**Background**

A school's robotics workshop needs a sonar sentry turret for its programming lessons. It stands loose on a desk beside the laptop that programs it. A head scans the room with ultrasound, and a mock gun under it turns to what the head finds. The gun fires nothing; a lamp marks the hit. The school's own print shop builds 20 a year.

**Goals**

- The head scans an arc of at least 160 degrees while the gun stands still.
- From its rest position, the gun reaches any bearing in that arc within 1.2 s, and the turret doesn't creep on the desk.
- A second rangefinder rides with the gun and watches its flank.
- A latching stop, pressed from above, cuts the motors' power. Pressing it must not tip the turret.
- The controller and its plugs stay in sight and in reach.

**Constraints**

- Height up to 250 mm, feet within a 180 mm circle, and everything that turns within 140 mm of the turning axis. Mass up to 300 g.
- With a hand steadying the turret, it survives 50 N down on the head, 20 N down on the muzzles, and 20 N when a plug is pushed onto the board.
- A tug on a lead must not pull it over.
- Supply: a 5 V, 3 A adapter. The motors may draw 8 W in all. USB to the laptop.
- Modules in stock: HC-SR04 rangefinders (board 45 x 20 mm, two 16 mm cans at 26 mm centres) and Arduino Nano controllers (43.2 x 17.8 mm).
- Dry classroom, 10 to 35 °C.
- The maker is a filament print shop. Its printers take nothing longer than 120 mm, and it can't machine metal. Students assemble with screwdrivers, glue and a soldering iron.

# The design

**A light turret with a long gun**

1. **Load cases.** I allow the muzzles a reach of 110 mm. A 20 N knock there puts 20 × 109.5 = 2,190 N mm on the turning joint. The turret weighs only 0.24 × 9.81 = 2.4 N, so no loose stand can resist that knock. The brief allows a steadying hand, and I size the pieces for strength.

2. **Two stacked axes.** With one axis, the gun would swing with every scan. So the body pans on the stand and the head yaws on the body, 180 degrees each. At pan 0 the head scans bearings 140 to 320 degrees, and the gun reaches the same arc.

3. **Head 19 mm off the pan axis.** On the axis, the 53 mm drum would push the board tray 19 mm further back. The offset costs 19/300 rad, or 3.6 degrees of parallax at 300 mm, which code can correct.

4. **Electronics on the turning body.** In the stand, 14 wires from two servos and two rangefinders would cross the pan joint. On the body, only the USB lead and the two-core supply lead cross it. An open bay keeps the board in sight.

**Standing on any desk**

5. **Three legs.** Four would move the tipping line from 41 to 55 mm off the axis, but would rock on an uneven desk. Three hardly do. The line through the outer pads lies 73 × cos 60° + 5.3 × sin 60° = 41 mm out.

6. **Separate hub, legs and feet.** The stand is 156 mm across, too big for the printers. Separate legs also print flat, with their layers along the struts. A steadied knock can put about 2,190 / 73 = 30 N on one foot's outer pads, 30 mm outside the ankle. An ankle tenon of 4.4 x 5 mm would see 30 × 30 / (4.4 × 5² / 6) = 49 MPa, close to what PLA bears. So the tenon is 6 x 7 mm, for 30 × 30 / (6 × 7² / 6) = 18 MPa, and the leg's lower end and the foot's knuckle are sized to match. Each leg's level tongue is glued and screwed into a closed mortise of the hub.

**Turning without loading the servo**

7. **A printed pan bearing.** If the servo's output carried the gun, its 4 mm collar would see 2,190 / 4 = 550 N. Instead the body lies on a 0.5 mm PTFE washer, and its floor and a screwed cap close under a 45 degree flare on the hub's neck. In a knock the flare holds about 20 × (109.5 − 16) / (16 + 12.6) = 65 N. Radial play is 0.2 mm. The body can lift 0.4 mm, less than the servo horn's 0.5 mm float, so the horn passes torque only.

8. **One 13 g servo per axis, driving 1:1.** Each gives 60 N mm lasting and 180 at stall. At the 300 g limit, with a 40 mm radius of gyration, a 1,500 degrees/s² start needs 0.3 × 0.04² × 26 = 12.5 N mm. The rubber pads hold about 2.4 × 0.5 × 64 = 77 N mm. A hard start could exceed that, so the controller eases each move to 240 degrees/s.

9. **The head rests on its bracket.** Its floor turns on two greased rests, before and behind the servo, which take the 50 N press. The horn floats in a pocket of the floor; it centres the head, drives it and keeps it from lifting off.

**The open bay**

10. **One bracket carries the bay.** The press acts 8 mm behind the middle of its 3.1 mm upright. Where the plug notch leaves 20.5 mm of width, that gives 50 × 8 / (20.5 × 3.1² / 6) = 12 MPa. It prints on its side, so that the layers run round the corner from deck to upright.

11. **A lip under the tray.** A plug pushed onto the board levers the tray backwards. The deck's lip reaches 8.5 mm below the tray screws, so each carries 20 × 43 / 8.5 / 2 = 51 N. On the deck's edge alone the lever would be 2.5 mm, and each would carry 148 N.

**Leads, stop and supply**

12. **The USB lead is tied to a foot.** With friction of 0.5, a pull higher than 41 / 0.5 = 82 mm tips the turret before it slides. The USB socket is 154 mm up. So the lead hangs slack from the body and is tied again to the rear foot, about 13 mm up.

13. **The head's lead doesn't turn outside.** Its four cores twist in a loop inside the drum and leave by an arc slot in the floor. The outer sleeve is tied to the bracket at both ends.

14. **The stop sits on top of the tray**, 25 mm from the pan axis and inside the tipping line. It turns off the servo rail; the controller stays alive and eases on afterwards. Two stalled servos draw 2 × 0.8 × 5 = 8 W.

**Making**

- PLA filament prints suit 20 a year, need no moulds and stand 35 °C, as PLA softens near 60 °C. The longest piece is the 86 mm tray.
- Solid: hub, legs, feet, bearing cap and barrels. Light infill: head shell and lid.
- Fine layers: hub, cap, barrels, head shell and bezel.
- Thrust washer: laser-cut PTFE. Carrier board: two-layer FR4.
- Bought: servos with horns, rangefinders, controller, stop switch, lamp, plugs, ties, nine rubber pads and 29 tapping screws of 2 mm.

**Assembly and service**

1. Set both servos to their place in their range.
2. Lay the washer on the hub, grease the neck, slide on the body floor from the side and screw on the cap.
3. Screw in the pan servo, close the shell, then fit the horn and its centre screw from below.
4. Glue and screw the legs, glue on the feet, stick on the pads.
5. Screw on the gun root and glue in the barrels.
6. Clamp the front rangefinder between case and bracket, fit the head servo, and screw the bracket to the mast.
7. Screw the soldered board into the tray, glue in the stop switch, screw the tray to the deck and plug in the bay's leads.
8. Screw the second rangefinder to the bezel and glue the bezel into the head.
9. Stand the head on its greased rests and fit the horn and screw from above.
10. Pass the head's lead down the slot, plug it in, draw the ties tight and close the lid.

For service, one screw frees the lid. Two holes in the drum's back admit a driver to the head's rangefinder.

**Check against the brief**

The model doesn't yet have four changes due before release: the supply lead's ties, the shortened, tied loops, a thicker bracket upright and a current limit on the servo rail.

- Scan arc: met, 180 degrees less a small margin at the servo's stops.
- Any bearing in 1.2 s: met, 180/240 + 240/1,500 = 0.91 s.
- No creep: met on paper with eased moves; to be tested.
- Flank watch: met. 75 degrees of pan lay the gun on what it finds, but past 65 degrees of pan the gun runs out of travel.
- Stop: met. It turns off the servo rail, and is pressed 25 mm from the axis, inside the tipping line at 41 mm.
- Controller and plugs in reach: met. The head's own plug is under the lid.
- Height 227 mm and feet 156 mm: met.
- Turning room: met, about 120 mm at the head's lead and 110 mm at the muzzles.
- Mass: 240 g estimated; to be weighed.
- 5 V supply and USB: met, 1.6 + 0.1 = 1.7 A of the adapter's 3 A.
- Motors 8 W: not shown. The nominal stall draw leaves nothing spare for a servo or adapter above its rating, so the servo rail needs a current limit.
- Printer length: met, 86 mm.
- 50 N and 20 N loads: met on paper only in part. A press on the lid's rear edge would put 50 × 34 / (20.5 × 3.1² / 6) = 52 MPa on the bracket's upright, more than PLA bears, so the upright must be thicker. Still to be worked out are the stress in the hub's mortise roofs and the screws' hold in PLA, at 51 N each in the tray and 20 × 89 / 10.5 / 2 = 85 N each in the gun root. In a knock on the muzzles the ankle tenons see 18 MPa. With one clamp the top barrel could take the knock alone, and its free 29 mm would see 20 × 29 / (π × 5.5³ / 32) = 36 MPa, about what PLA bears across its layers. So a second clamp, 3 mm behind the muzzles, joins the barrels. Each then takes a quarter: 20 / 4 × 30 / (π × 5³ / 32) = 12 MPa in the 5 mm lengths behind the first clamp, and less ahead of it. All three loads are to be tested, first at the tenons and their knuckles, the barrels and the 1.9 mm roofs of the hub's mortises.
- Tug on a lead: met for a pull on the USB lead from the laptop, missed for the supply lead and for the loops of lead beside the bay. The supply lead leaves the body 119 mm up with no tie on the stand, so it must lie slack. The loops stand out more than 100 mm above the desk, so a hand that catches one can tip the turret. Before release the supply lead must share the USB lead's ties on the body and the rear foot, with slack between them for the pan. The loops must by then be shortened and tied close to the bracket, which makes the plugs slower to change. Still to be worked out are the slack that lets the supply lead follow 180 degrees of pan without catching the USB lead or the gun, the places of the loops' ties, and the shortest loops that still let the plugs be pulled.

One more weakness stays open. Unsteadied, about 2.4 × 41 / 68 = 1.4 N on the muzzles tips the turret. Ballast would cure it, at the cost of the mass limit, so the school must be asked whether that limit can rise.

design.py (build123d, millimetres) builds the pieces and their assembly, and ends with product, the parts list, where each made piece names the folder of its shop programs. Its other words: bodies: what moves as one, the first standing still; joins: how the copies of a body hold; joints: a tree, each at 0 in the pose drawn; holds_by: the pair that keeps a setting, or hand, or load; cables: drawn only; order: each copy with the way it comes from, and how far; show: about six seconds of the product at work; in_place: wound, tied or threaded where it sits; yearly: how many are made in a year; spec: the ratings, loads, sizes and flows of such a product; drives: what moves each axis; tools: tool points with their payload. Part 1 of 2:

FILE: design.py
"""Desktop sonar sentry turret: a tripod, a panning gun body with an open electronics bay, and a scanning head."""

import math

from build123d import *


# ---- printed fits and screws
PLAY = 0.2  # a side, where printed pieces are pushed together
GLUE = 0.15  # a side, in glued tenons
RUN = 0.2  # a side, in the pan bearing
LEAD_IN = 0.5
WALL = 1.6
SCREW_D, SCREW_SHORT, SCREW_LONG, SCREW_TRAY = 2, 6, 8, 10  # pan-head tapping screws
PILOT, CLEAR, HEAD_ROOM = 1.6, 2.4, 4.4
GRIP = 3  # plastic under the head of a long screw
PILOT_DEEP = SCREW_LONG - GRIP + 1

# ---- micro servo, 13 g: the underside of its ears is z = 0 and its output is the z axis
SERVO_L, SERVO_W, SERVO_UP, SERVO_DOWN = 22.8, 12.2, 6.8, 15.9
SERVO_AXIS = 6.1  # from the nearer end of the case
SERVO_MID = SERVO_AXIS - SERVO_L / 2
EARS_L, EAR_T, EAR_PITCH = 32.3, 2.5, 27.8
EAR_HOLES = [(SERVO_MID + side * EAR_PITCH / 2, 0) for side in (-1, 1)]
COLLAR_D, COLLAR_H, GEAR_COVER_D = 11.6, 4, 5.6
SPLINE_D, SPLINE_H, SPLINE_TEETH = 4.8, 3, 21
SPLINE_TOP = SERVO_UP + COLLAR_H + SPLINE_H
OUTPUT_GEAR, OUTPUT_SUNK = (3, 0.8), 2  # radius and thickness of what lies captive under the gear cover
SERVO_LEAD_Z = 4 - SERVO_DOWN
SERVO_WINDOW = (SERVO_L + 0.5, SERVO_W + 0.5)
HORN_TOP, HORN_T, HORN_HUB_D = SPLINE_TOP + 1.2, 1.5, 7.2  # the single-arm horn that comes with it, used as it is
HORN_REACH, HORN_ROOT_W, HORN_TIP_W, HORN_HOLE, HORN_HOLES = 18, 5.3, 3.2, 1, (8.6, 11.2, 13.7, 16.2)
HORN_FLOAT = 0.5  # each horn slides in its pocket, so that it passes torque and carries no weight
CENTRE_SCREW_L = 4

# ---- HC-SR04 rangefinder on end: the front of its board is z = 0
SONAR_W, SONAR_L, SONAR_T, SONAR_CHIPS = 20, 45, 1.6, 1.5
CAN_D, CAN_H, CAN_PITCH, CAN_BORE, MESH_D = 16, 12, 26, 16.4, 13
CANS = [(0, side * CAN_PITCH / 2) for side in (-1, 1)]
SONAR_HOLES = [(x, y) for y in (-20.5, 20.5) for x in (-8.25, 8.25)]  # its corner holes, drilled out for the screws
SONAR_PINS_X, SONAR_BOSS = 8.5, 5

# ---- 2.54 mm pin headers and JST XH connectors
PITCH, PIN, PIN_OUT, PIN_TAIL, PIN_HOLE = 2.54, 0.64, 6, 3, 1
JUMPER_L, CONTACT_GRIP = 14, 0.02  # a spring contact is this much tighter than its pin
CONTACT = PIN - CONTACT_GRIP
XH_PITCH, XH_END, XH_W, XH_OFF, XH_H, XH_WALL, XH_FLOOR, XH_PLUG_TOP = 2.5, 2.45, 5.75, -0.525, 7, 0.8, 2, 9.8
XH_SIDE_BACK = 2.2  # from the pins of a side-entry socket to its body

# ---- cable ties
TIE_W, TIE_T, TIE_HEAD = 2.5, 1, (5, 3.6, 4.7)
TIE_SLOT = (TIE_T + 1, TIE_W + 1)
SERVO_WIRE_D, JUMPER_WIRE_D, CORE_D, SLEEVE_D, USB_LEAD_D, SUPPLY_LEAD_D = 1.2, 1.5, 1.1, 5, 3.6, 2.2

# ---- stand
LEGS, LEG_TURN = 3, 198
PAD_D, PAD_H, PAD_SUNK = 6, 2, 1
SOLE_Z = PAD_H - PAD_SUNK
ANKLE_R, ANKLE_Z, LEG_SLOPE, LEG_L = 43, 14, 42, 38
STRUT_TOP, STRUT_EDGE = 3, 1.2
STRUT_SPREAD = (1.1, 12.7)  # off the leg's middle at the ankle and at the hub
STRUT_ROWS = [(0, 6.2, 7), (9, 6.2, 7), (14, 6.2, 7.5), (LEG_L, 6.2, 7.5)]  # along the leg, width, depth
CROSSBAR = (2.5, STRUT_ROWS[-1][2])
ANKLE_TENON = (6, 6, 7)  # length, width, depth
TONGUE_TIP, TONGUE_TIP_W, TONGUE_W, LEG_SCREW_R = 7, 5, 14, 9.4  # a leg's level tongue in the hub, from the pan axis
MORTISE_RELIEF = 0.3  # more room over the tongue, where the mortise's roof is printed on support
HEEL = [(-11, 0), (10, 0), (13, 10), (8.5, 17), (5.5, 17), (-4.5, 10.5), (-11, 2)]
HEEL_IN, HEEL_OUT = 6.3, 10
SOLE = (-6, 10, 4)  # from, to, height
KNUCKLE = (8.4, 9.6, 10.8)
LINK, LINK_W = [(3, 4), (10, 4), (21, 2), (23, 7.5), (8, 12.5), (3, 9)], 6
TOE_BACK, TOE_TIP, TOE_RIDGE, TOE_H, TOE_W, TOE_TOP_W, TOE_EDGE = 15, 34.5, 25.5, 12, 19.5, 16.5, 1.2
FOOT_BEVEL, RIDGE_BEVEL = 1, 0.4
PADS = [(2, 0), (30, -5.3), (30, 5.3)]  # under the heel and the toe's outer corners
FOOT_TIE_AT, FOOT_TIE_TILT, FOOT_TIE_POST = (14.2, 10.5), 15, 7.4  # round the rear foot's link

# ---- gun body: its origin is where the gun's axis meets the pan axis
GUN_Z, BODY_AF, BODY_FRONT, BODY_REAR = 60.5, 32, -20.5, 26
BODY_HALF = BODY_AF / 2
BODY_FLAT = BODY_HALF * math.tan(math.pi / 8)  # half of one of its eight faces
BODY_BEVEL = 1
BODY_WALL, BODY_FRONT_WALL, BODY_ROOF_WALL = 2, 6, 2
BODY_SPLIT, BODY_PAD = -5.8, 2  # the seam of floor and shell, and the pad above it
BODY_SCREWS = [(x, y) for x in (BODY_FRONT + 3.5, BODY_REAR - 4) for y in (-10.5, 10.5)]
BODY_BOSS = 7
PAN_SERVO_Z = -4.5  # leaves 2.3 over the servo's base, for makes with a taller case
LEAD_NOTCH = (8, 5.5, 6.8)  # x, width, height
MAST_X, MAST_BACK, MAST_LIP, MAST_TOP = (-5, 12), 15, -4, 41.4
MAST_SCREWS = [(-0.5, 9), (7.5, 9)]
MAST_KEY_AT, MAST_KEY = (1, 2), (8, 5, 3)  # in the bay's frame
ANCHOR_END, ANCHOR_TOP = 30, 25
TIE_POST = 2.5
TIE_Z = ANCHOR_TOP - 3.4
ROOT_D, ROOT_L, ROOT_BORE, ROOT_RING, ROOT_GROOVE = 21, 27, 14.6, 8, 0.4
ROOT_PILOT, ROOT_SCREWS = (4.4, 2), [(0, -5), (0, 5)]
BREECH_D, BREECH_L, BREECH_FLAT, BREECH_GLUE = 17.6, 6, 7.6, 0.3
BARRELS, BARREL_PCD, BARREL_D, BARREL_L = 4, 12.5, 5, 62
MUZZLE_D, MUZZLE_BORE, MUZZLE_DEEP = 5.5, 2.8, 12
CLAMPS_AT, CLAMP_D, CLAMP_T = (30, 56), 20, 3  # the second clamp makes the four muzzles share a knock

# ---- hub and pan bearing: the body lies on the washer, and its floor and cap close under the flare of the hub's neck
WASHER_T, WASHER_STEP = 0.5, 0.3
SKIRT_D, NECK_D, FLARE_D, NECK_BORE = BODY_AF, 23.6, 26.4, 19.4
LIP_FROM, NECK_H = 1.5, 4.7  # above the washer's seat
FLARE_FROM = LIP_FROM + RUN  # the flare starts above the lip, so that the layer steps of the two cones run clear
SEAT_Z = GUN_Z - BODY_HALF - WASHER_T  # the hub's origin
BORE_TOP = PAN_SERVO_Z - SERVO_UP  # the end of the bearing's bore in the body
CAP_SCREW_X, CAP_SCREW_Z = 18.2, (BORE_TOP - BODY_HALF) / 2
HUB_D, HUB_LOW_D, HUB_SIDE, HUB_H, HUB_RIM = 41, 34, 17, 10.4, 2.5
HUB_FLATS = (-60, 60)  # between the legs: a driver passes here to the body's front screws
PAN_HORN_TURN, PAN_HORN_PLAY = 180, 0.6  # the horn points between two legs, and touches at its tip only

# ---- bay: its frame is turned on the mast, and the front case looks along its -y
BAY_TURN = -15
DECK_Z, DECK_T, DECK_REAR = GUN_Z + MAST_TOP, 5, 21
DECK_LIP, TONGUE_T = (3, 6), 4  # the tray's tongue bears on this lip when a plug is pushed home
DECK_KEEL = [(-26, -3), (-17, -3), (-11, 0)]
GUSSET = 6
CASE_W, CASE_H, CASE_FACE, CASE_R = 26, 53.5, -45.5, 2.5
CASE_WALL, CASE_LIP, CASE_WINDOW, CASE_EDGE = 2.4, 1, 14.4, 0.8
CASE_SEAM, CASE_GROOVE = 3, 0.4
CASE_CANS = 28.5  # the middle of the two windows above the case's bottom
CASE_SEAT = CASE_LIP + 2 * PLAY + CAN_H  # the rangefinder's board behind the face
PLATE_FRONT, PLATE_BACK = -28.5, -25.4
CASE_DEEP = PLATE_FRONT - CASE_FACE - PLAY
HEADER_NOTCH = 3 * XH_PITCH + 2 * XH_END + 4 * PLAY
CASE_GRIP = 2.4  # plastic under the case's screws
CASE_SCREWS = SONAR_HOLES[:2] + SONAR_HOLES[3:]  # the three that a driver reaches past the head servo
CLIP_AT, CLIP, CLIP_BORE, CLIP_THROAT = (-0.5, 17.5), (2.5, 7, 3), 1.9, 1.5  # the clip that grips the supply lead
RIB_H = 4.4
SHELF_T, SHELF_END = 5.5, -23
SERVO_SHIFT, SHELF_NOTCH = 6.5, (2.8, 6)  # the head servo goes down this far behind its place, its lead in the notch, and slides forward
RAIL_FRONT, RAIL_T, RAIL_END, REST_FRONT = SERVO_WINDOW[1] / 2 + SERVO_SHIFT, 3.2, -18, -17  # the two rests under the head, from its axis
RISER_AT, RISER_TIE_DOWN, BOARD_TIE_X = (-4, RAIL_FRONT - SLEEVE_D / 2), 6, -13  # where the head's lead is tied to the rail
TRAY_X, TRAY_W, TRAY_H, TRAY_DEEP, TRAY_BACK, TRAY_TAPER, TRAY_R = -3, 48, 64, 16, 3, 14, 3
TRAY_SCREWS = [(x, -TRAY_H / 2 - DECK_T / 2) for x in (-6, 6)]
STANDOFF_D, STANDOFF_H = 5, 3
SWITCH_W, SWITCH_H, SWITCH_STEM, SWITCH_TRAVEL, SWITCH_CAP, SWITCH_ROWS = 7, 7.2, 3, 2.5, (6, 13.5), 5  # latching push switch 7 x 7
SWITCH_AT, SWITCH_SUNK, SWITCH_RIB = (-12, TRAY_H / 2 + 5, WALL + GLUE + SWITCH_W / 2), 6, 3  # its seat on top of the tray, behind the head

# ---- carrier board: the middle of its underside is its origin
BOARD_W, BOARD_H, BOARD_T, BOARD_TAPER, BOARD_R = TRAY_W - 4, TRAY_H - 4, 1.6, TRAY_TAPER - 1, 1.5
BOARD_SCREWS = [(-18.5, 27), (18.5, 27), (-7, -26.5), (7, -26.5)]
BOARD_HOLE = 2.2
NANO_AT, NANO_L, NANO_W, NANO_ROWS, NANO_PINS, NANO_STAND = (0, 15), 43.2, 17.8, 15.24, 15, 2.5
USB_SOCKET, USB_OUT, USB_SHELL, USB_GRIP, USB_RELIEF = (9.2, 7.7, 4), 1.6, (6, 6.8, 3), (12, 10.5, 7.4), 4  # USB mini-B
USB_Z = NANO_STAND + BOARD_T + USB_SOCKET[2] / 2
USB_A_SHELL, USB_A_GRIP, USB_A_RELIEF = (12, 12, 4.5), (19, 16, 8), 8
SERVO_HEADERS_AT = [(16.5, 0), (16.5, -5)]  # pan, head
SONAR_SOCKETS_AT = [(14, -11.5), (-13.5, -10.5)]  # front, head
SUPPLY_AT, STOP_AT = (5.5, -19.5), (-18, -0.9)
RESERVOIR_AT, RESERVOIR_PITCH, RESERVOIR_HOLE = (5.5, -0.75), 3.5, 0.8
LAMP_AT, LAMP_D, LAMP_H, LAMP_HOLE = (3, -10), 5, 8.6, 0.9

# ---- head: the middle of its underside is its origin, and it looks along its -y
HEAD_Y, HEAD_Z, HEAD_TURN, HEAD_D, HEAD_H, LID_T = -19, 162, 60, 53, 65, 3
HEAD_BEVEL = 1
HEAD_WALL, HEAD_FLOOR, HORN_BED, HORN_BOSS_H, HEAD_HORN_TURN = 2.5, 3, 1.6, 4.8, -10
HEAD_SERVO_Z = HEAD_Z + HORN_BED + HORN_FLOAT + HORN_T - HORN_TOP
BEZEL_Z, BEZEL_W, BEZEL_L, BEZEL_FACE, BEZEL_EDGE, BEZEL_ROUND = 29.5, 32, 59, 32, 1.2, 2
RECESS_W, RECESS_DEEP, CAN_SUNK = 18.4, 4.5, 2.5
BEZEL_SPIGOT, BEZEL_BACK, BEZEL_FLOOR = 2.2, 11, 3
BEZEL_SEAT = CAN_SUNK + CAN_H
LID_SPIGOT, LID_LUG, LID_SCREW_DOWN = (2, 4), (6, 6.5, 5.6), 3
LID_KEY, LID_KEY_TURN = (2, 3), 180  # the rib that clocks the lid
PRY_SLIT, PRY_TURN = (8, 0.8), -43
LEAD_SLOT_W, LEAD_SLOT_SPARE = 7, 3  # the arc in the floor that passes round the lead, and its plug
LUG_TURN, LUG_Z, LUG_POST, LUG_W = 35, 42, 3, 5  # the lead is tied to this lug inside the head
LUG_R = HEAD_D / 2 - HEAD_WALL - TIE_SLOT[0] - LUG_POST
BEZEL_SCREWS, DRIVER_HOLE = SONAR_HOLES[::3], 4.8

# ---- travel: from pan = 0 the gun reaches every bearing that the head scans
SERVO_TURN, HEAD_PAST = 180, 5
GUN_TO_CASE = 90 + BAY_TURN  # the front case watches the gun's flank, and this much pan lays the gun on what it finds
GUN_TO_HEAD = GUN_TO_CASE + HEAD_TURN  # the head looks along the barrels at minus this angle
HEAD_RANGE = [HEAD_PAST - SERVO_TURN, HEAD_PAST]
PAN_RANGE = [angle + GUN_TO_HEAD for angle in HEAD_RANGE]
PAN_SPEED, PAN_RAMP = 240, 1500  # degrees a second, and a second squared: the controller eases each move, so that the feet don't skid

ABOVE = (Align.CENTER, Align.CENTER, Align.MIN)
BELOW = (Align.CENTER, Align.CENTER, Align.MAX)
LEG_ON_STAND = Pos(ANKLE_R, 0, ANKLE_Z) * Rot(0, 0, 180) * Rot(0, -LEG_SLOPE, 0)
XH_ON_SIDE = Location((0, XH_SIDE_BACK, XH_W / 2 - XH_OFF), (-90, 0, 180))
LEG_TOP, LEG_UNDER = [(LEG_ON_STAND * Pos(LEG_L, 0, STRUT_TOP - depth)).position for depth in (0, CROSSBAR[1])]  # the edges of a leg's upper end


def row(count, pitch):
    """Evenly spaced places about zero."""
    return [(k - (count - 1) / 2) * pitch for k in range(count)]


def cut_corners(width, height, corner):
    """The corners of a rectangle about the origin whose four corners are cut at 45 degrees."""
    w, h = width / 2, height / 2
    half = [(w - corner, -h), (w, corner - h), (w, h - corner), (w - corner, h)]
    return half + [(-x, -y) for x, y in half]


def shield(width, height, taper, radius):
    """The outline of the tray and its board: round at the top, tapered at the bottom."""
    w, h = width / 2, height / 2
    with BuildSketch() as sketch:
        Polygon((taper - w, -h), (w - taper, -h), (w, taper - h), (w, h), (-w, h), (-w, taper - h), align=None)
        fillet(sketch.vertices().group_by(Axis.Y)[-1], radius)
    return sketch.sketch


def horn_outline(root_play=0, tip_play=0):
    """The horn's hub and arm along x, or with play its pocket, which is longer than the arm."""
    root, tip, end = HORN_ROOT_W / 2 + root_play, HORN_TIP_W / 2 + tip_play, HORN_REACH - HORN_TIP_W / 2 + root_play
    with BuildSketch() as sketch:
        with BuildLine():
            Polyline((end, tip), (0, root), (0, -root), (end, -tip))
            ThreePointArc((end, -tip), (end + tip, 0), (end, tip))
        make_face()
        Circle(HORN_HUB_D / 2 + root_play)
    return sketch.sketch


def horn_pocket(root_play, depth):
    """The room that a horn slides into, from its mouth at z = 0 down."""
    with BuildPart() as pocket:
        for lead_in in (LEAD_IN, 0):
            with BuildSketch(Plane.XY.offset(lead_in - LEAD_IN)):
                add(horn_outline(root_play + lead_in, PLAY + lead_in))
        loft(ruled=True)
        extrude(horn_outline(root_play, PLAY), amount=depth, dir=(0, 0, -1))
    return pocket.part


def bearing_bore():
    """The room for the hub's neck in the body's floor and its cap; the 45 degree lip holds the body down."""
    lip, flare, start = NECK_D / 2 + RUN, FLARE_D / 2 + RUN, LIP_FROM - WASHER_T - BODY_HALF
    with BuildPart() as bore:
        with BuildSketch(Plane.XZ):
            Polygon((0, -BODY_HALF), (lip, -BODY_HALF), (lip, start), (flare, start + flare - lip), (flare, BORE_TOP), (0, BORE_TOP), align=None)
        revolve(axis=Axis.Z)
    return bore.part


def cap_screws():
    return [Location((side * CAP_SCREW_X, GRIP, CAP_SCREW_Z), (-90, 0, 0)) for side in (-1, 1)]


def body_room(play=0):
    """The plan of the room inside the gun body, between its four screw bosses."""
    front, rear = BODY_FRONT + BODY_FRONT_WALL, BODY_REAR - BODY_WALL
    with BuildSketch() as sketch:
        with Locations(((front + rear) / 2, 0)):
            Rectangle(rear - front - 2 * play, BODY_AF - 2 * BODY_WALL - 2 * play)
        with Locations(*BODY_SCREWS):
            Rectangle(BODY_BOSS + 2 * play, BODY_BOSS + 2 * play, mode=Mode.SUBTRACT)
    return sketch.sketch


def sonar_bosses():
    """Four bosses round the rangefinder's holes, each running out into its corner."""
    with BuildSketch() as sketch:
        with Locations(*[(x + math.copysign(SONAR_BOSS, x), y + math.copysign(SONAR_BOSS, y)) for x, y in SONAR_HOLES]):
            RectangleRounded(3 * SONAR_BOSS, 3 * SONAR_BOSS, SONAR_BOSS / 2)
    return sketch.sketch


def breech_outline(play=0):
    """The barrels' spigot, with a flat between two barrels that clocks them."""
    with BuildSketch() as sketch:
        Circle(BREECH_D / 2 + play)
        with PolarLocations(BREECH_FLAT + play, 1, 135):
            Rectangle(ROOT_D, ROOT_D, align=(Align.MIN, Align.CENTER), mode=Mode.SUBTRACT)
    return sketch.sketch


def spline_outline(play=0):
    """The servo's 4.8 mm, 21-tooth output spline."""
    tips = [(SPLINE_D / 2 + play - 0.25 * (k % 2), math.pi * k / SPLINE_TEETH) for k in range(2 * SPLINE_TEETH)]
    return [(r * math.cos(a), r * math.sin(a)) for r, a in tips]


def leg_tongue(play=0, relief=0):
    """A leg's tongue as it lies on the stand: level, so that the hub's roof and floor take the leg's moment in compression."""
    tip, narrow, wide, end = TONGUE_TIP - play, TONGUE_TIP_W / 2 + play, TONGUE_W / 2 + play, LEG_TOP.X + 10 * play
    with BuildPart() as tongue:
        with BuildSketch(Plane.XY.offset(LEG_UNDER.Z)):
            Polygon((tip, -narrow), (LEG_UNDER.X - play, -wide), (end, -wide), (end, wide), (LEG_UNDER.X - play, wide), (tip, narrow), align=None)
        extrude(amount=LEG_TOP.Z - LEG_UNDER.Z + play + relief)
    return tongue.part


# ================================================================ stand


def make_hub():
    neck, flare, stand = NECK_D / 2, FLARE_D / 2, Pos(0, 0, -SEAT_Z)
    servo = GUN_Z + PAN_SERVO_Z - SEAT_Z
    collar, arm = servo - SERVO_UP - COLLAR_H - HORN_FLOAT, servo - HORN_TOP + HORN_T + HORN_FLOAT
    with BuildPart() as hub:
        with BuildSketch(Plane.XZ):
            Polygon((0, -HUB_H), (HUB_LOW_D / 2, -HUB_H), (HUB_D / 2, -HUB_RIM), (HUB_D / 2, 0), (flare, 0), (flare, WASHER_STEP), (neck, WASHER_STEP), (neck, FLARE_FROM),
                    (flare, FLARE_FROM + flare - neck), (flare, NECK_H - LEAD_IN), (flare - LEAD_IN, NECK_H), (NECK_BORE / 2, NECK_H), (NECK_BORE / 2, collar), (0, collar), align=None)
        revolve(axis=Axis.Z)
        with Locations(*[Rot(0, 0, turn) * Pos(HUB_SIDE, 0, 0) for turn in HUB_FLATS]):
            Box(HUB_D, HUB_D, 2 * HUB_D, align=(Align.MIN, Align.CENTER, Align.CENTER), mode=Mode.SUBTRACT)
        with BuildPart(mode=Mode.PRIVATE) as seat:  # the face that a leg bears on, its mortise and its screw
            with BuildSketch(Plane.XZ):
                Polygon((LEG_UNDER.X, 0), (HUB_D, 0), (HUB_D, SEAT_Z), (HUB_SIDE, SEAT_Z), (HUB_SIDE, LEG_TOP.Z), (LEG_TOP.X, LEG_TOP.Z), (LEG_UNDER.X, LEG_UNDER.Z), align=None)
            extrude(amount=HUB_D / 2, both=True)
            add(leg_tongue(GLUE, MORTISE_RELIEF))
            with Locations((LEG_SCREW_R, 0, LEG_UNDER.Z)):
                Cylinder(CLEAR / 2, HUB_H, align=BELOW)
        with Locations(*[stand * place for place in PolarLocations(0, LEGS)]):
            add(seat.part, mode=Mode.SUBTRACT)
        with Locations(Rot(0, 0, PAN_HORN_TURN) * Location((0, 0, -HUB_H), (180, 0, 0))):  # the horn goes in from below
            add(horn_pocket(PAN_HORN_PLAY, HUB_H + arm), mode=Mode.SUBTRACT)
        Hole(HORN_HUB_D / 2 + PAN_HORN_PLAY)
    return hub.part


def make_leg():
    near, far = STRUT_SPREAD
    with BuildPart() as leg:
        for side in (-1, 1):
            planes = [Plane.YZ.shift_origin((0, side * (near + (far - near) * x / LEG_L), STRUT_TOP - depth / 2)).offset(x) for x, _, depth in STRUT_ROWS]
            for plane, (_, width, depth) in zip(planes, STRUT_ROWS):
                with BuildSketch(plane):
                    Polygon(*cut_corners(width, depth, STRUT_EDGE), align=None)
            loft(ruled=True)
        with Locations((LEG_L, 0, STRUT_TOP)):
            Box(CROSSBAR[0], 2 * far, CROSSBAR[1], align=(Align.MAX, Align.CENTER, Align.MAX))
        with BuildPart(mode=Mode.PRIVATE) as tongue:
            add(leg_tongue())
            chamfer(tongue.faces().sort_by(Axis.X)[0].edges().filter_by(Axis.Y), LEAD_IN)
            with Locations((LEG_SCREW_R, 0)):
                Cylinder(PILOT / 2, SEAT_Z, align=ABOVE, mode=Mode.SUBTRACT)
            split(bisect_by=Plane(LEG_ON_STAND * Location((LEG_L, 0, 0), (0, 90, 0))))
        with Locations(LEG_ON_STAND.inverse()):
            add(tongue.part)
        with Locations((0, 0, STRUT_TOP)):
            Box(*ANKLE_TENON, align=(Align.MAX, Align.CENTER, Align.MAX))
        chamfer(leg.faces().sort_by(Axis.X)[0].edges(), LEAD_IN)
    return leg.part


def make_foot():
    ankle = Pos(-ANKLE_R, 0, -SOLE_Z) * LEG_ON_STAND
    length, width, depth = ANKLE_TENON
    with BuildPart() as foot:
        toe = (TOE_BACK + TOE_TIP) / 2, TOE_TIP - TOE_BACK, TOE_W, FOOT_BEVEL
        for z, (x, *section) in ((0, toe), (TOE_EDGE, toe), (TOE_H, (TOE_RIDGE, TOE_EDGE, TOE_TOP_W, RIDGE_BEVEL))):  # the toe, bevelled along its sloping edges
            with BuildSketch(Plane((x, 0, z))):
                Polygon(*cut_corners(*section), align=None)
        loft(ruled=True)
        with BuildSketch(Plane.XZ.offset(HEEL_IN), Plane.XZ.offset(-HEEL_OUT)):  # the two heel plates
            Polygon(*HEEL, align=None)
        extrude(amount=HEEL_OUT - HEEL_IN)
        sides = foot.faces().filter_by(Axis.Y).sort_by(Axis.Y)
        chamfer(sides[0].edges() + sides[-1].edges(), LEAD_IN)
        with Locations((SOLE[0], 0, 0)):
            Box(SOLE[1] - SOLE[0], 2 * HEEL_IN, SOLE[2], align=(Align.MIN, Align.CENTER, Align.MIN))
        with BuildSketch(Plane.XZ):  # the link from the ankle to the toe
            Polygon(*LINK, align=None)
        extrude(amount=LINK_W / 2, both=True)
        with Locations(ankle * Pos(0, 0, STRUT_TOP - depth / 2)):
            Box(*KNUCKLE, align=(Align.MAX, Align.CENTER, Align.CENTER))
        underside = foot.faces().filter_by(Plane(ankle)).sort_by(Axis(ankle.position, Plane(ankle).z_dir))[0]
        extrude(underside, amount=ANKLE_Z - SOLE_Z, dir=(0, 0, -1))  # the web under the knuckle
        split(bisect_by=Plane.XY)
        with Locations(ankle * Pos(0, 0, STRUT_TOP - depth / 2)):  # the mortise for the leg
            Box(2 * (length + LEAD_IN), width + 2 * GLUE, depth + 2 * GLUE, mode=Mode.SUBTRACT)
        with Locations(*PADS):
            Cylinder(PAD_D / 2 + PLAY, PAD_SUNK, align=ABOVE, mode=Mode.SUBTRACT)
    return foot.part


def make_thrust_washer():
    with BuildPart() as washer:
        with BuildSketch():
            Circle(SKIRT_D / 2)
            Circle(FLARE_D / 2 + PLAY, mode=Mode.SUBTRACT)
        extrude(amount=WASHER_T)
    return washer.part


# ================================================================ gun body


def make_body_floor():
    ear_seat = PAN_SERVO_Z - EAR_T
    with BuildPart() as floor:
        with BuildSketch(Plane.YZ.offset(BODY_FRONT)):
            Polygon((-BODY_FLAT, -BODY_HALF), (BODY_FLAT, -BODY_HALF), (BODY_HALF, -BODY_FLAT), (BODY_HALF, BODY_SPLIT), (-BODY_HALF, BODY_SPLIT), (-BODY_HALF, -BODY_FLAT), align=None)
        extrude(amount=BODY_REAR - BODY_FRONT)
        chamfer([edge for edge in floor.faces().sort_by(Axis.X)[-1].edges() if edge.center().Z < BODY_SPLIT - PLAY], BODY_BEVEL)
        with Locations((0, 0, -BODY_HALF)):  # the skirt that lies on the thrust washer
            Cylinder(SKIRT_D / 2, BODY_HALF - BODY_FLAT, align=ABOVE)
        with BuildSketch(Plane.XY.offset(BODY_SPLIT)):  # the pad that locates the shell
            add(body_room(PLAY))
        extrude(amount=BODY_PAD)
        chamfer(floor.faces().sort_by(Axis.Z)[-1].edges(), LEAD_IN)
        add(bearing_bore(), mode=Mode.SUBTRACT)
        with Locations((0, 0, BORE_TOP)):  # the seat of the bearing cap
            Box(2 * (PLAY - BODY_FRONT), BODY_AF, BODY_HALF, align=(Align.CENTER, Align.MIN, Align.MAX), mode=Mode.SUBTRACT)
        with Locations(*cap_screws()):
            Cylinder(PILOT / 2, GRIP + PILOT_DEEP, align=BELOW, mode=Mode.SUBTRACT)
        with Locations((-SERVO_MID, 0, ear_seat)):  # the seat of the servo's ears
            Box(EARS_L + 1, SERVO_WINDOW[1], BODY_HALF, align=ABOVE, mode=Mode.SUBTRACT)
        with Locations((-SERVO_MID, 0, BORE_TOP - HORN_FLOAT)):
            Box(*SERVO_WINDOW, BODY_AF, align=ABOVE, mode=Mode.SUBTRACT)
        with Locations(*[(-x, y, ear_seat) for x, y in EAR_HOLES]):
            Cylinder(PILOT / 2, ear_seat - BORE_TOP, align=BELOW, mode=Mode.SUBTRACT)
        with Locations(*[(x, y, BODY_SPLIT - GRIP) for x, y in BODY_SCREWS]):
            Hole(CLEAR / 2)
            Cylinder(HEAD_ROOM / 2, BODY_HALF, align=BELOW, mode=Mode.SUBTRACT)
    return floor.part


def make_bearing_cap():
    """The far half of the pan bearing, in the body's frame"""
    with BuildPart() as cap:
        with BuildSketch(Plane.XY.offset(-BODY_HALF)):
            Circle(SKIRT_D / 2)
            Rectangle(-2 * BODY_FRONT, 2 * GRIP)
            split(bisect_by=Plane.XZ, keep=Keep.BOTTOM)
        extrude(amount=BODY_HALF + BORE_TOP - PLAY)
        add(bearing_bore(), mode=Mode.SUBTRACT)
        with Locations(*cap_screws()):
            Cylinder(CLEAR / 2, GRIP, align=BELOW, mode=Mode.SUBTRACT)
    return cap.part


def make_body_shell():
    roof, slope = BODY_HALF - BODY_WALL, BODY_HALF + BODY_FLAT - BODY_ROOF_WALL * math.sqrt(2)
    front = Plane((BODY_FRONT, 0, 0), (0, 0, 1), (-1, 0, 0))
    with BuildPart() as room:
        with BuildSketch(Plane.YZ):
            Polygon((-roof, -BODY_HALF), (roof, -BODY_HALF), (roof, slope - roof), (slope - roof, roof), (roof - slope, roof), (-roof, slope - roof), align=None)
        extrude(amount=BODY_REAR, both=True)
        extrude(body_room(), amount=BODY_HALF, both=True, mode=Mode.INTERSECT)
    with BuildPart() as shell:
        with BuildSketch(Plane.YZ.offset(BODY_FRONT)):
            Polygon((-BODY_HALF, BODY_SPLIT), (BODY_HALF, BODY_SPLIT), (BODY_HALF, BODY_FLAT), (BODY_FLAT, BODY_HALF), (-BODY_FLAT, BODY_HALF), (-BODY_HALF, BODY_FLAT), align=None)
        extrude(amount=BODY_REAR - BODY_FRONT)
        chamfer([edge for edge in shell.faces().sort_by(Axis.X)[-1].edges() if edge.center().Z > BODY_SPLIT + PLAY], BODY_BEVEL)
        with BuildSketch(Plane.YZ.offset(MAST_X[0])):  # the mast, flared under the deck
            Polygon((BODY_FLAT, BODY_FLAT), (MAST_BACK, BODY_FLAT), (MAST_BACK, MAST_TOP), (MAST_LIP, MAST_TOP), (MAST_LIP, MAST_TOP - 1), (BODY_FLAT, MAST_TOP - 1 + MAST_LIP - BODY_FLAT), align=None)
        extrude(amount=MAST_X[1] - MAST_X[0])
        with Locations(Rot(0, 0, BAY_TURN) * Pos(*MAST_KEY_AT, MAST_TOP)):
            Box(*MAST_KEY, align=ABOVE)
        chamfer(shell.faces().sort_by(Axis.Z)[-1].edges(), LEAD_IN)
        with BuildSketch(Plane.XZ.offset(-MAST_BACK)):  # the arm that the leads are tied to
            Polygon((MAST_X[1], BODY_FLAT), (BODY_REAR, BODY_FLAT), (BODY_REAR, BODY_HALF + BODY_REAR - ANCHOR_END), (ANCHOR_END, BODY_HALF), (ANCHOR_END, ANCHOR_TOP), (MAST_X[1], ANCHOR_TOP), align=None)
            with Locations((ANCHOR_END - TIE_POST, TIE_Z)):
                Rectangle(*TIE_SLOT, align=(Align.MAX, Align.CENTER), mode=Mode.SUBTRACT)
        extrude(amount=MAST_BACK - BODY_FLAT)
        with Locations(front):  # the pilot for the gun root
            Cylinder(ROOT_PILOT[0] / 2, ROOT_PILOT[1], align=ABOVE)
        chamfer(shell.faces().sort_by(Axis.X)[0].edges(), LEAD_IN)
        add(room.part, mode=Mode.SUBTRACT)
        with Locations((LEAD_NOTCH[0], BODY_HALF, BODY_SPLIT)):
            Box(LEAD_NOTCH[1], 3 * BODY_WALL, LEAD_NOTCH[2], align=ABOVE, mode=Mode.SUBTRACT)
        with Locations(*[(x, y, BODY_SPLIT) for x, y in BODY_SCREWS]):
            Cylinder(PILOT / 2, PILOT_DEEP, align=ABOVE, mode=Mode.SUBTRACT)
        with Locations(*[(x, y, MAST_TOP) for x, y in MAST_SCREWS], *[front.location * Pos(x, y) for x, y in ROOT_SCREWS]):
            Cylinder(PILOT / 2, PILOT_DEEP, align=BELOW, mode=Mode.SUBTRACT)
    return shell.part


def make_gun_root():
    r, groove = ROOT_D / 2, ROOT_GROOVE
    with BuildPart() as root:
        with BuildSketch(Plane.XZ):
            Polygon((0, 0), (r, 0), (r, ROOT_RING - groove), (r - groove, ROOT_RING), (r, ROOT_RING + groove), (r, ROOT_L - LEAD_IN), (r - LEAD_IN, ROOT_L),
                    (ROOT_BORE / 2, ROOT_L), (ROOT_BORE / 2, GRIP), (0, GRIP), align=None)
        revolve(axis=Axis.Z)
        with BuildSketch(Plane.XY.offset(ROOT_L - BREECH_L)):  # the socket for the barrels
            add(breech_outline(BREECH_GLUE))
        extrude(amount=BREECH_L, mode=Mode.SUBTRACT)
        Hole(ROOT_PILOT[0] / 2 + PLAY)
        with Locations(*ROOT_SCREWS):
            Hole(CLEAR / 2)
    return root.part


def make_barrels():
    with BuildPart() as barrels:
        extrude(breech_outline(), amount=-BREECH_L)
        chamfer(barrels.faces().sort_by(Axis.Z)[0].edges(), LEAD_IN)
        with PolarLocations(BARREL_PCD / 2, BARRELS):
            Cylinder(BARREL_D / 2, CLAMPS_AT[0], align=ABOVE)
        for z in CLAMPS_AT:
            with Locations((0, 0, z)):
                Cylinder(CLAMP_D / 2, CLAMP_T, align=ABOVE)
            chamfer(barrels.faces().sort_by(Axis.Z)[-1].edges(), LEAD_IN)
        with Locations((0, 0, BARREL_L)):
            with PolarLocations(BARREL_PCD / 2, BARRELS):
                Cylinder(MUZZLE_D / 2, BARREL_L - CLAMPS_AT[0] - CLAMP_T, align=BELOW)
                Cylinder(MUZZLE_BORE / 2, MUZZLE_DEEP, align=BELOW, mode=Mode.SUBTRACT)
    return barrels.part


# ================================================================ bay


def make_bracket():
    """The deck, the back of the front case, the shelf of the head servo and the two rests that the head turns on. Its origin is on the pan axis, under the deck."""
    cans, shelf, board_back = DECK_T + CASE_CANS, HEAD_SERVO_Z - DECK_Z, CASE_FACE + CASE_SEAT + SONAR_T
    back, lip = Plane((0, board_back + CASE_GRIP, cans), (-1, 0, 0), (0, 1, 0)), DECK_REAR - DECK_LIP[0]
    rest, over_case, rail = HEAD_Z - DECK_Z, DECK_T + CASE_H + PLAY, HEAD_Y + RAIL_FRONT
    with BuildPart() as bracket:
        with BuildSketch(Plane.YZ):
            Polygon((PLATE_FRONT, 0), *DECK_KEEL, (lip, 0), (lip, -DECK_LIP[1]), (DECK_REAR, -DECK_LIP[1]), (DECK_REAR, DECK_T), (PLATE_BACK + GUSSET, DECK_T), (PLATE_BACK, DECK_T + GUSSET - 1),
                    (PLATE_BACK, rest), (HEAD_Y + REST_FRONT, rest), (HEAD_Y + REST_FRONT, over_case), (PLATE_FRONT, over_case), align=None)
        extrude(amount=CASE_W / 2, both=True)
        with Locations(*[(0, PLATE_FRONT, cans + y) for _, y in SONAR_HOLES[::2]]):  # the ribs that clamp the rangefinder and locate the case
            Box(CASE_W - 2 * CASE_WALL - 2 * PLAY, PLATE_FRONT - board_back, RIB_H, align=(Align.CENTER, Align.MAX, Align.CENTER))
        with BuildSketch(Plane.YZ.offset(CASE_W / 2)):  # the supply lead is pressed into this clip
            with Locations(CLIP_AT):
                with Locations((0, CLIP[2])):
                    Rectangle(CLIP[1], CLIP_AT[1] + CLIP[2] - 1, align=(Align.CENTER, Align.MAX))
                Circle(CLIP_BORE / 2, mode=Mode.SUBTRACT)
                Rectangle(CLIP_THROAT, CLIP[2], align=(Align.CENTER, Align.MIN), mode=Mode.SUBTRACT)
        extrude(amount=-CLIP[0])
        with Locations((SHELF_END, PLATE_FRONT, shelf)):
            Box(CASE_W / 2 - SHELF_END, rail + RAIL_T - PLATE_FRONT, SHELF_T, align=(Align.MIN, Align.MIN, Align.MAX))
        with BuildSketch(Plane.XZ.offset(-rail)):  # the rail behind the servo
            Polygon((SHELF_END, shelf), (CASE_W / 2, shelf), (CASE_W / 2, rest), (RAIL_END, rest), align=None)
        extrude(amount=-RAIL_T)
        chamfer(bracket.edges().group_by(Axis.Z)[-1], LEAD_IN)
        with BuildSketch(Plane.XZ.offset(-rail)):  # slots for the two ties, and a driver's way to the upper case screw
            with Locations(*[(RISER_AT[0] + x, rest - RISER_TIE_DOWN) for x in row(2, SLEEVE_D + TIE_SLOT[0])]):
                Rectangle(*TIE_SLOT)
            with Locations((BOARD_TIE_X, shelf - SHELF_T + SLEEVE_D)):
                Rectangle(*TIE_SLOT[::-1], align=(Align.CENTER, Align.MIN))
            with Locations((CASE_SCREWS[-1][0], cans + CASE_SCREWS[-1][1])):
                Circle(DRIVER_HOLE / 2)
        extrude(amount=-RAIL_T, mode=Mode.SUBTRACT)
        with BuildSketch(Plane((0, HEAD_Y, shelf))):
            with Locations((SERVO_MID, SERVO_SHIFT / 2)):
                Rectangle(SERVO_WINDOW[0], SERVO_WINDOW[1] + SERVO_SHIFT)
            with Locations((SERVO_MID + SERVO_WINDOW[0] / 2, SERVO_SHIFT)):  # the servo's lead passes here
                Rectangle(*SHELF_NOTCH, align=(Align.MIN, Align.CENTER))
            with Locations(*EAR_HOLES):
                Circle(PILOT / 2)
        extrude(amount=-SHELF_T, mode=Mode.SUBTRACT)
        with Locations((CASE_W / 2, PLATE_FRONT, cans)):  # room for the rangefinder's socket
            Box(2 * (CASE_W / 2 - SONAR_PINS_X + 1), 2 * (PLATE_BACK - PLATE_FRONT), HEADER_NOTCH, mode=Mode.SUBTRACT)
        with Locations(*[back.location * Pos(-x, y) for x, y in CASE_SCREWS]):
            Cylinder(CLEAR / 2, GRIP, align=BELOW, mode=Mode.SUBTRACT)
            Cylinder(HEAD_ROOM / 2, GUSSET, align=ABOVE, mode=Mode.SUBTRACT)
        with Locations(MAST_KEY_AT):
            Box(MAST_KEY[0] + 2 * PLAY, MAST_KEY[1] + 2 * PLAY, 2 * DECK_T, mode=Mode.SUBTRACT)
        with Locations(*[Rot(0, 0, -BAY_TURN) * Pos(x, y, DECK_T) for x, y in MAST_SCREWS]):
            CounterBoreHole(CLEAR / 2, HEAD_ROOM / 2, DECK_T - GRIP, DECK_T)
        with Locations(*[Location((TRAY_X + x, DECK_REAR, DECK_T / 2), (90, 0, 0)) for x, _ in TRAY_SCREWS]):
            Cylinder(PILOT / 2, SCREW_TRAY - TONGUE_T + 1, align=ABOVE, mode=Mode.SUBTRACT)
    return bracket.part


def make_sensor_case():
    """Its origin is on its face, between the two windows."""
    with BuildPart() as case:
        with BuildSketch():
            with Locations((0, CASE_H / 2 - CASE_CANS)):
                RectangleRounded(CASE_W, CASE_H, CASE_R)
        extrude(amount=-CASE_DEEP)
        chamfer(case.faces().sort_by(Axis.Z)[-1].edges(), CASE_EDGE)
        with BuildSketch(Plane.XY.offset(-CASE_SEAM)):  # the seam line behind its face
            with Locations((0, CASE_H / 2 - CASE_CANS)):
                RectangleRounded(CASE_W, CASE_H, CASE_R)
                RectangleRounded(CASE_W - CASE_GROOVE, CASE_H - CASE_GROOVE, CASE_R - CASE_GROOVE / 2, mode=Mode.SUBTRACT)
        extrude(amount=-CASE_GROOVE, mode=Mode.SUBTRACT)
        with BuildSketch(Plane.XY.offset(-CASE_SEAT)):  # the board's room
            Rectangle(CASE_W - 2 * CASE_WALL, SONAR_L + 4 * PLAY)
            with Locations((CASE_W / 2, 0)):
                Rectangle(2 * CASE_WALL + 1, HEADER_NOTCH)
        extrude(amount=-CASE_DEEP, mode=Mode.SUBTRACT)
        with BuildSketch(Plane.XY.offset(-CASE_SEAT)):  # the cans' room, between four screw bosses
            Rectangle(CASE_W - 2 * CASE_WALL, SONAR_L + 4 * PLAY)
            add(sonar_bosses(), mode=Mode.SUBTRACT)
        extrude(amount=CASE_SEAT - GRIP, mode=Mode.SUBTRACT)
        with Locations(*[(x, y, -CASE_LIP) for x, y in CANS]):  # HC-SR04 cans
            Cylinder(CAN_BORE / 2, GRIP, align=BELOW, mode=Mode.SUBTRACT)
            Hole(CASE_WINDOW / 2)
        with Locations(*[(x, y, -CASE_SEAT) for x, y in CASE_SCREWS]):
            Cylinder(PILOT / 2, PILOT_DEEP, align=ABOVE, mode=Mode.SUBTRACT)
    return case.part


def make_board_tray():
    """Its origin is the middle of its back."""
    board_top = TRAY_BACK + STANDOFF_H + BOARD_T
    with BuildPart() as tray:
        extrude(shield(TRAY_W, TRAY_H, TRAY_TAPER, TRAY_R), amount=TRAY_DEEP)
        with BuildSketch(Plane.XY.offset(TRAY_BACK)):
            add(shield(TRAY_W - 2 * WALL, TRAY_H - 2 * WALL, TRAY_TAPER - WALL * (2 - math.sqrt(2)), TRAY_R - WALL))
        extrude(amount=TRAY_DEEP, mode=Mode.SUBTRACT)
        with Locations((0, -TRAY_H / 2, 0)):  # the tongue that is screwed to the deck's end
            Box(TRAY_W - 2 * TRAY_TAPER, DECK_T + DECK_LIP[1], TONGUE_T, align=(Align.CENTER, Align.MAX, Align.MIN))
        with Locations(*BOARD_SCREWS):
            Cylinder(STANDOFF_D / 2, TRAY_BACK + STANDOFF_H, align=ABOVE)
            Hole(PILOT / 2)
        with Locations(*TRAY_SCREWS):
            Hole(CLEAR / 2)
        with Locations((TRAY_W / 2, NANO_AT[1], board_top + USB_Z - USB_GRIP[2] / 2 - LEAD_IN)):
            Box(3 * WALL, USB_GRIP[1] + 1, TRAY_DEEP, align=ABOVE, mode=Mode.SUBTRACT)
        x, seat, middle = SWITCH_AT
        pocket = SWITCH_W + 2 * GLUE
        with Locations((x, TRAY_H / 2, 0)):  # the stop switch's seat: its body stands on a rib between its two rows of pins
            Box(pocket + 2 * WALL, seat + SWITCH_SUNK - TRAY_H / 2, pocket + WALL, align=(Align.CENTER, Align.MIN, Align.MIN))
        with BuildSketch(Plane.YZ.offset(x)):
            rear, front, wall = middle - SWITCH_RIB / 2, middle + SWITCH_RIB / 2, TRAY_H / 2 - WALL
            Polygon((TRAY_H / 2, WALL), (seat + SWITCH_SUNK, WALL), (seat + SWITCH_SUNK, TRAY_DEEP), (wall, TRAY_DEEP), (wall, front), (seat, front), (seat, rear), (TRAY_H / 2, rear), align=None)
        extrude(amount=pocket / 2, both=True, mode=Mode.SUBTRACT)
    return tray.part


def board_holes():
    """x, y and diameter of the holes for the screws and the leaded parts."""
    holes = [(x, y, BOARD_HOLE) for x, y in BOARD_SCREWS]
    holes += [(NANO_AT[0] + x, NANO_AT[1] + y, PIN_HOLE) for x in row(NANO_PINS, PITCH) for y in row(2, NANO_ROWS)]
    holes += [(x + dx, y, PIN_HOLE) for x, y in SERVO_HEADERS_AT for dx in row(3, PITCH)]
    holes += [(x + dx, y, PIN_HOLE) for (x, y), ways in zip([*SONAR_SOCKETS_AT, SUPPLY_AT], (4, 4, 2)) for dx in row(ways, XH_PITCH)]
    holes += [(RESERVOIR_AT[0], RESERVOIR_AT[1] + dy, RESERVOIR_HOLE) for dy in row(2, RESERVOIR_PITCH)]
    holes += [(LAMP_AT[0] + dx, LAMP_AT[1], LAMP_HOLE) for dx in row(2, PITCH)]
    return holes + [(STOP_AT[0], STOP_AT[1] + dy, PIN_HOLE) for dy in row(3, XH_PITCH)]


def make_carrier_board():
    with BuildPart() as board:
        with BuildSketch():
            add(shield(BOARD_W, BOARD_H, BOARD_TAPER, BOARD_R))
            for d in {hole[2] for hole in board_holes()}:
                with Locations(*[(x, y) for x, y, size in board_holes() if size == d]):
                    Circle(d / 2, mode=Mode.SUBTRACT)
        extrude(amount=BOARD_T)
    return board.part


# ================================================================ head


def make_head_shell():
    rim, inside, horn_way = HEAD_H - LID_T, HEAD_D / 2 - HEAD_WALL, Rot(0, 0, HEAD_HORN_TURN)
    slot_from = math.degrees(math.atan2(RISER_AT[1], RISER_AT[0])) - HEAD_TURN - HEAD_RANGE[1] - LEAD_SLOT_SPARE
    with BuildPart() as shell:
        Cylinder(HEAD_D / 2, rim, align=ABOVE)
        chamfer(shell.edges().group_by(Axis.Z)[0], HEAD_BEVEL)
        with Locations((0, 0, HEAD_FLOOR)):
            Cylinder(inside, rim, align=ABOVE, mode=Mode.SUBTRACT)
        with BuildSketch():
            with Locations(horn_way):
                add(horn_outline(HEAD_WALL, HEAD_WALL))
        extrude(amount=HORN_BOSS_H)
        with Locations(horn_way * Pos(0, 0, HORN_BOSS_H)):  # the horn goes in from above; its hub centres the head, and its arm keeps it from lifting
            add(horn_pocket(PLAY, HORN_BOSS_H - HORN_BED), mode=Mode.SUBTRACT)
        Hole(HORN_HUB_D / 2 + PLAY)
        with BuildSketch():  # the lead's slot
            SlotArc(CenterArc((0, 0), math.hypot(*RISER_AT), slot_from, SERVO_TURN + 2 * LEAD_SLOT_SPARE), LEAD_SLOT_W)
        extrude(amount=HEAD_FLOOR, mode=Mode.SUBTRACT)
        with BuildSketch(Plane.XZ.rotated((0, 0, LUG_TURN))):  # the lug for the lead's tie
            low, high, wall = LUG_Z - TIE_SLOT[1] / 2, LUG_Z + TIE_SLOT[1] / 2 + WALL, inside + LEAD_IN
            Polygon((LUG_R, low), (wall, low + LUG_R - wall), (wall, high), (LUG_R, high), align=None)
            with Locations((LUG_R + LUG_POST, LUG_Z)):
                Rectangle(*TIE_SLOT, align=(Align.MIN, Align.CENTER), mode=Mode.SUBTRACT)
        extrude(amount=LUG_W / 2, both=True)
        with BuildSketch(Plane.XZ.rotated((0, 0, LID_KEY_TURN))):  # the rib that clocks the lid
            top, face = rim - LEAD_IN, inside - LID_KEY[0]
            Polygon((face, top - LID_SPIGOT[1]), (wall, top - LID_SPIGOT[1] + face - wall), (wall, top), (face, top), align=None)
        extrude(amount=LID_KEY[1] / 2, both=True)
        with BuildSketch(Plane.XZ.offset(HEAD_D / 3)):  # the window for the bezel
            with Locations((0, BEZEL_Z)):
                SlotOverall(BEZEL_L - 2 * (BEZEL_SPIGOT - GLUE), BEZEL_W - 2 * (BEZEL_SPIGOT - GLUE), rotation=90)
        extrude(amount=HEAD_D, mode=Mode.SUBTRACT)
        with BuildSketch(Plane.XZ.offset(-HEAD_D / 3)):  # the back: a driver's way to the rangefinder, and the lid's screw
            with Locations(*[(x, BEZEL_Z + y) for x, y in BEZEL_SCREWS]):
                Circle(DRIVER_HOLE / 2)
            with Locations((0, rim - LID_SCREW_DOWN)):
                Circle(CLEAR / 2)
        extrude(amount=-HEAD_D, mode=Mode.SUBTRACT)
        with Locations(Rot(0, 0, PRY_TURN) * Pos(0, -HEAD_D / 2, rim)):
            Box(PRY_SLIT[0], 3 * HEAD_WALL, PRY_SLIT[1], align=BELOW, mode=Mode.SUBTRACT)
    return shell.part


def make_head_lid():
    """Its origin is the middle of its underside."""
    r = HEAD_D / 2 - HEAD_WALL - PLAY
    with BuildPart() as lid:
        Cylinder(r, LID_SPIGOT[1], align=BELOW)
        chamfer(lid.edges().group_by(Axis.Z)[0], LEAD_IN)
        Cylinder(HEAD_D / 2, LID_T, align=ABOVE)
        chamfer(lid.edges().group_by(Axis.Z)[-1], LEAD_IN)
        Cylinder(r - LID_SPIGOT[0], LID_SPIGOT[1], align=BELOW, mode=Mode.SUBTRACT)
        with BuildSketch(Plane.YZ.rotated((0, 0, LID_KEY_TURN))):  # the notch for the shell's rib
            half, mouth = LID_KEY[1] / 2 + PLAY, LID_KEY[1] / 2 + PLAY + 2 * LEAD_IN
            Polygon((-mouth, -LID_SPIGOT[1]), (mouth, -LID_SPIGOT[1]), (half, 2 * LEAD_IN - LID_SPIGOT[1]), (half, 0), (-half, 0), (-half, 2 * LEAD_IN - LID_SPIGOT[1]), align=None)
        extrude(amount=r, mode=Mode.SUBTRACT)
        with BuildSketch():  # the lug for its screw
            with Locations((0, r)):
                Rectangle(*LID_LUG[:2], align=(Align.CENTER, Align.MAX))
            Circle(r, mode=Mode.INTERSECT)
        extrude(amount=-LID_LUG[2])
        with Locations(Location((0, r, -LID_SCREW_DOWN), (90, 0, 0))):
            Cylinder(PILOT / 2, 2 * LID_LUG[1] + 1, mode=Mode.SUBTRACT)
    return lid.part


def make_bezel():
    """Its origin is the middle of its face."""
    spigot = (BEZEL_L - 2 * BEZEL_SPIGOT, BEZEL_W - 2 * BEZEL_SPIGOT)
    with BuildPart() as bezel:
        with BuildSketch():
            SlotOverall(BEZEL_L, BEZEL_W, rotation=90)
        extrude(amount=-BEZEL_SEAT)
        fillet(bezel.faces().sort_by(Axis.Z)[-1].edges(), BEZEL_ROUND)
        with Locations(Location((0, 0, -BEZEL_FACE), (90, 0, 0))):  # its back follows the shell
            Cylinder(HEAD_D / 2, 2 * BEZEL_L, mode=Mode.SUBTRACT)
        with BuildSketch(Plane.XY.offset(-RECESS_DEEP)):
            SlotOverall(*spigot, rotation=90)
        extrude(amount=RECESS_DEEP - BEZEL_BACK)
        with BuildSketch(Plane.XY.offset(-RECESS_DEEP - BEZEL_FLOOR)):
            SlotOverall(spigot[0] - 2 * WALL, spigot[1] - 2 * WALL, rotation=90)
        extrude(amount=-BEZEL_BACK, mode=Mode.SUBTRACT)
        with BuildSketch(Plane.XY.offset(-RECESS_DEEP)):  # the posts that seat the rangefinder's board
            add(sonar_bosses())
            SlotOverall(*spigot, rotation=90, mode=Mode.INTERSECT)
        extrude(amount=RECESS_DEEP - BEZEL_SEAT)
        for depth, width in ((0, RECESS_W + 2 * BEZEL_EDGE), (RECESS_DEEP, RECESS_W - 1)):
            with BuildSketch(Plane.XY.offset(-depth)):
                SlotCenterToCenter(CAN_PITCH, width, rotation=90)
        loft(ruled=True, mode=Mode.SUBTRACT)
        with Locations(*CANS):  # HC-SR04 cans
            Hole(CAN_BORE / 2)
        with Locations(*[(x, y, -BEZEL_SEAT) for x, y in BEZEL_SCREWS]):
            Cylinder(PILOT / 2, PILOT_DEEP, align=ABOVE, mode=Mode.SUBTRACT)
    return bezel.part

# ================================================================ bought parts


def make_servo_case():
    with BuildPart() as case:
        with Locations((SERVO_MID, 0, -SERVO_DOWN)):
            Box(SERVO_L, SERVO_W, SERVO_UP + SERVO_DOWN, align=ABOVE)
        fillet(case.edges().filter_by(Axis.Z), 0.6)
        with BuildSketch(Plane.XY.offset(3.6), Plane.XY.offset(-10.2)):  # the seams of its gear cover and bottom cover
            with Locations((SERVO_MID, 0)):
                Rectangle(SERVO_L + 1, SERVO_W + 1)
                Rectangle(SERVO_L - 0.5, SERVO_W - 0.5, mode=Mode.SUBTRACT)
        extrude(amount=0.25, mode=Mode.SUBTRACT)
        with BuildSketch():
            with Locations((SERVO_MID, 0)):
                RectangleRounded(EARS_L, SERVO_W, 1)
            with Locations(*EAR_HOLES):
                Circle(BOARD_HOLE / 2, mode=Mode.SUBTRACT)
        extrude(amount=EAR_T)
        with BuildSketch(Plane.XY.offset(SERVO_UP)):
            Circle(COLLAR_D / 2)
            with Locations((-COLLAR_D / 2 - 0.8, 0)):
                Circle(GEAR_COVER_D / 2)
        extrude(amount=COLLAR_H)
        with Locations((0, 0, SERVO_UP + COLLAR_H)):
            Cylinder(SPLINE_D / 2 + 0.05, OUTPUT_SUNK, align=BELOW, mode=Mode.SUBTRACT)
            with Locations((0, 0, -OUTPUT_SUNK)):
                Cylinder(*[size + 0.05 for size in OUTPUT_GEAR], align=ABOVE, mode=Mode.SUBTRACT)
        with Locations((SERVO_AXIS, 0, SERVO_LEAD_Z)):
            Box(3, 4.2, 1.8, mode=Mode.SUBTRACT)
    return case.part


def make_servo_output():
    with BuildPart() as output:
        with Locations((0, 0, SERVO_UP + COLLAR_H - OUTPUT_SUNK)):
            Cylinder(*OUTPUT_GEAR, align=ABOVE)
            Cylinder(SPLINE_D / 2, OUTPUT_SUNK + 0.4, align=ABOVE)
        with BuildSketch(Plane.XY.offset(SPLINE_TOP)):
            Polygon(*spline_outline(), align=None)
        extrude(amount=0.4 - SPLINE_H)
        with Locations((0, 0, SPLINE_TOP)):
            Cylinder(SCREW_D / 2, CENTRE_SCREW_L, align=BELOW, mode=Mode.SUBTRACT)
    return output.part


def make_servo_horn():
    with BuildPart() as horn:
        with BuildSketch(Plane.XY.offset(HORN_TOP)):
            add(horn_outline())
        extrude(amount=-HORN_T)
        with Locations((0, 0, SPLINE_TOP - SPLINE_H + 0.5)):
            Cylinder(HORN_HUB_D / 2, SPLINE_H, align=ABOVE)
        with BuildSketch(Plane.XY.offset(SPLINE_TOP)):
            Polygon(*spline_outline(0.02), align=None)
        extrude(amount=-SPLINE_H, mode=Mode.SUBTRACT)
        Hole(BOARD_HOLE / 2)
        with Locations(*[(x, 0) for x in HORN_HOLES]):
            Hole(HORN_HOLE / 2)
    return horn.part


def make_rangefinder_board():
    with BuildPart() as board:
        with BuildSketch():
            RectangleRounded(SONAR_W, SONAR_L, 1)
            with Locations(*SONAR_HOLES):
                Circle(BOARD_HOLE / 2, mode=Mode.SUBTRACT)
            with Locations(*[(SONAR_PINS_X, y) for y in row(4, PITCH)]):
                Circle(PIN_HOLE / 2, mode=Mode.SUBTRACT)
        extrude(amount=-SONAR_T)
        with BuildSketch():  # crystal
            with Locations((-7.5, 0)):
                SlotOverall(10, 3.6, rotation=90)
        extrude(amount=3.5)
        with Locations(*[(-1, y, -SONAR_T) for y in row(3, 12)]):  # amplifier, controller and driver
            Box(8.7, 3.9, SONAR_CHIPS, align=BELOW)
    return board.part


def make_rangefinder_cans():
    with BuildPart() as cans:
        with Locations(*CANS):
            Cylinder(CAN_D / 2, CAN_H, align=ABOVE)
        fillet(cans.edges().group_by(Axis.Z)[-1], 0.4)
        with Locations(*[(x, y, CAN_H) for x, y in CANS]):
            Cylinder(MESH_D / 2, 1.2, align=BELOW, mode=Mode.SUBTRACT)
    return cans.part


def make_rangefinder_mesh():
    with BuildPart() as mesh:
        with Locations(*[(x, y, CAN_H - 1.2) for x, y in CANS]):
            Cylinder(MESH_D / 2, 0.5, align=ABOVE)
    return mesh.part


def make_servo_header():
    with BuildPart() as header:
        Box(3 * PITCH, PITCH, PITCH, align=ABOVE)
        with Locations(*[(x, 0, -PIN_TAIL) for x in row(3, PITCH)]):
            Box(PIN, PIN, PIN_TAIL + PITCH + PIN_OUT, align=ABOVE)
    return header.part


def make_servo_plug():
    """The servo's own JR plug; the supply is its middle way, so one that is turned round does no harm."""
    with BuildPart() as plug:
        Box(3 * PITCH, PITCH, JUMPER_L, align=ABOVE)
        chamfer(plug.edges().filter_by(Axis.Z).group_by(Axis.Y)[-1], 0.5)
        with Locations(*[(x, 0) for x in row(3, PITCH)]):
            Box(CONTACT, CONTACT, PIN_OUT + 0.5, align=ABOVE, mode=Mode.SUBTRACT)
            with Locations((0, 0, JUMPER_L)):
                Box(1.8, 1.8, 2, align=BELOW, mode=Mode.SUBTRACT)
    return plug.part


def xh_socket(ways, tail=PIN_TAIL):
    length = (ways - 1) * XH_PITCH + 2 * XH_END
    with BuildPart() as socket:
        with Locations((0, XH_OFF, 0)):
            Box(length, XH_W, XH_H, align=ABOVE)
        with Locations((0, XH_OFF, XH_FLOOR)):
            Box(length - 2 * XH_WALL, XH_W - 2 * XH_WALL, XH_H, align=ABOVE, mode=Mode.SUBTRACT)
        with Locations(*[(x, XH_OFF + XH_W / 2, XH_FLOOR) for x in row(2, (ways - 1) * XH_PITCH)]):  # keyways
            Box(1.2, 3 * XH_WALL, XH_H, align=ABOVE, mode=Mode.SUBTRACT)
        with Locations(*[(x, 0, -tail) for x in row(ways, XH_PITCH)]):
            Box(PIN, PIN, tail + XH_H - 1, align=ABOVE)
    return socket.part


def xh_plug(ways):
    length = (ways - 1) * XH_PITCH + 2 * XH_END
    with BuildPart() as plug:
        with Locations((0, XH_OFF, XH_FLOOR)):
            Box(length - 2 * XH_WALL - 0.1, XH_W - 2 * XH_WALL - 0.1, XH_PLUG_TOP - XH_FLOOR, align=ABOVE)
        with Locations((0, XH_OFF, XH_PLUG_TOP)):
            Box(length, XH_W - 2 * XH_WALL - 0.1, 1, align=BELOW)
        with Locations(*[(x, XH_OFF + XH_W / 2 - XH_WALL, XH_FLOOR) for x in row(2, (ways - 1) * XH_PITCH)]):  # keys
            Box(1, 2 * XH_WALL, XH_H - XH_FLOOR, align=ABOVE)
        with Locations(*[(x, 0) for x in row(ways, XH_PITCH)]):
            Box(CONTACT, CONTACT, XH_H - 0.5, align=ABOVE, mode=Mode.SUBTRACT)
    return plug.part


def make_sensor_socket():
    return xh_socket(4)


def make_side_socket():
    """A side-entry socket on bent pins; its mouth looks along +y."""
    with BuildPart() as socket:
        with Locations(XH_ON_SIDE):
            add(xh_socket(4, XH_SIDE_BACK + PIN / 2))
        with Locations(*[(x, 0, XH_ON_SIDE.position.Z) for x in row(4, XH_PITCH)]):
            Box(PIN, PIN, XH_ON_SIDE.position.Z + PIN_TAIL, align=BELOW)
    return socket.part


def make_sensor_plug():
    return xh_plug(4)


def make_switch_socket():
    return xh_socket(3)
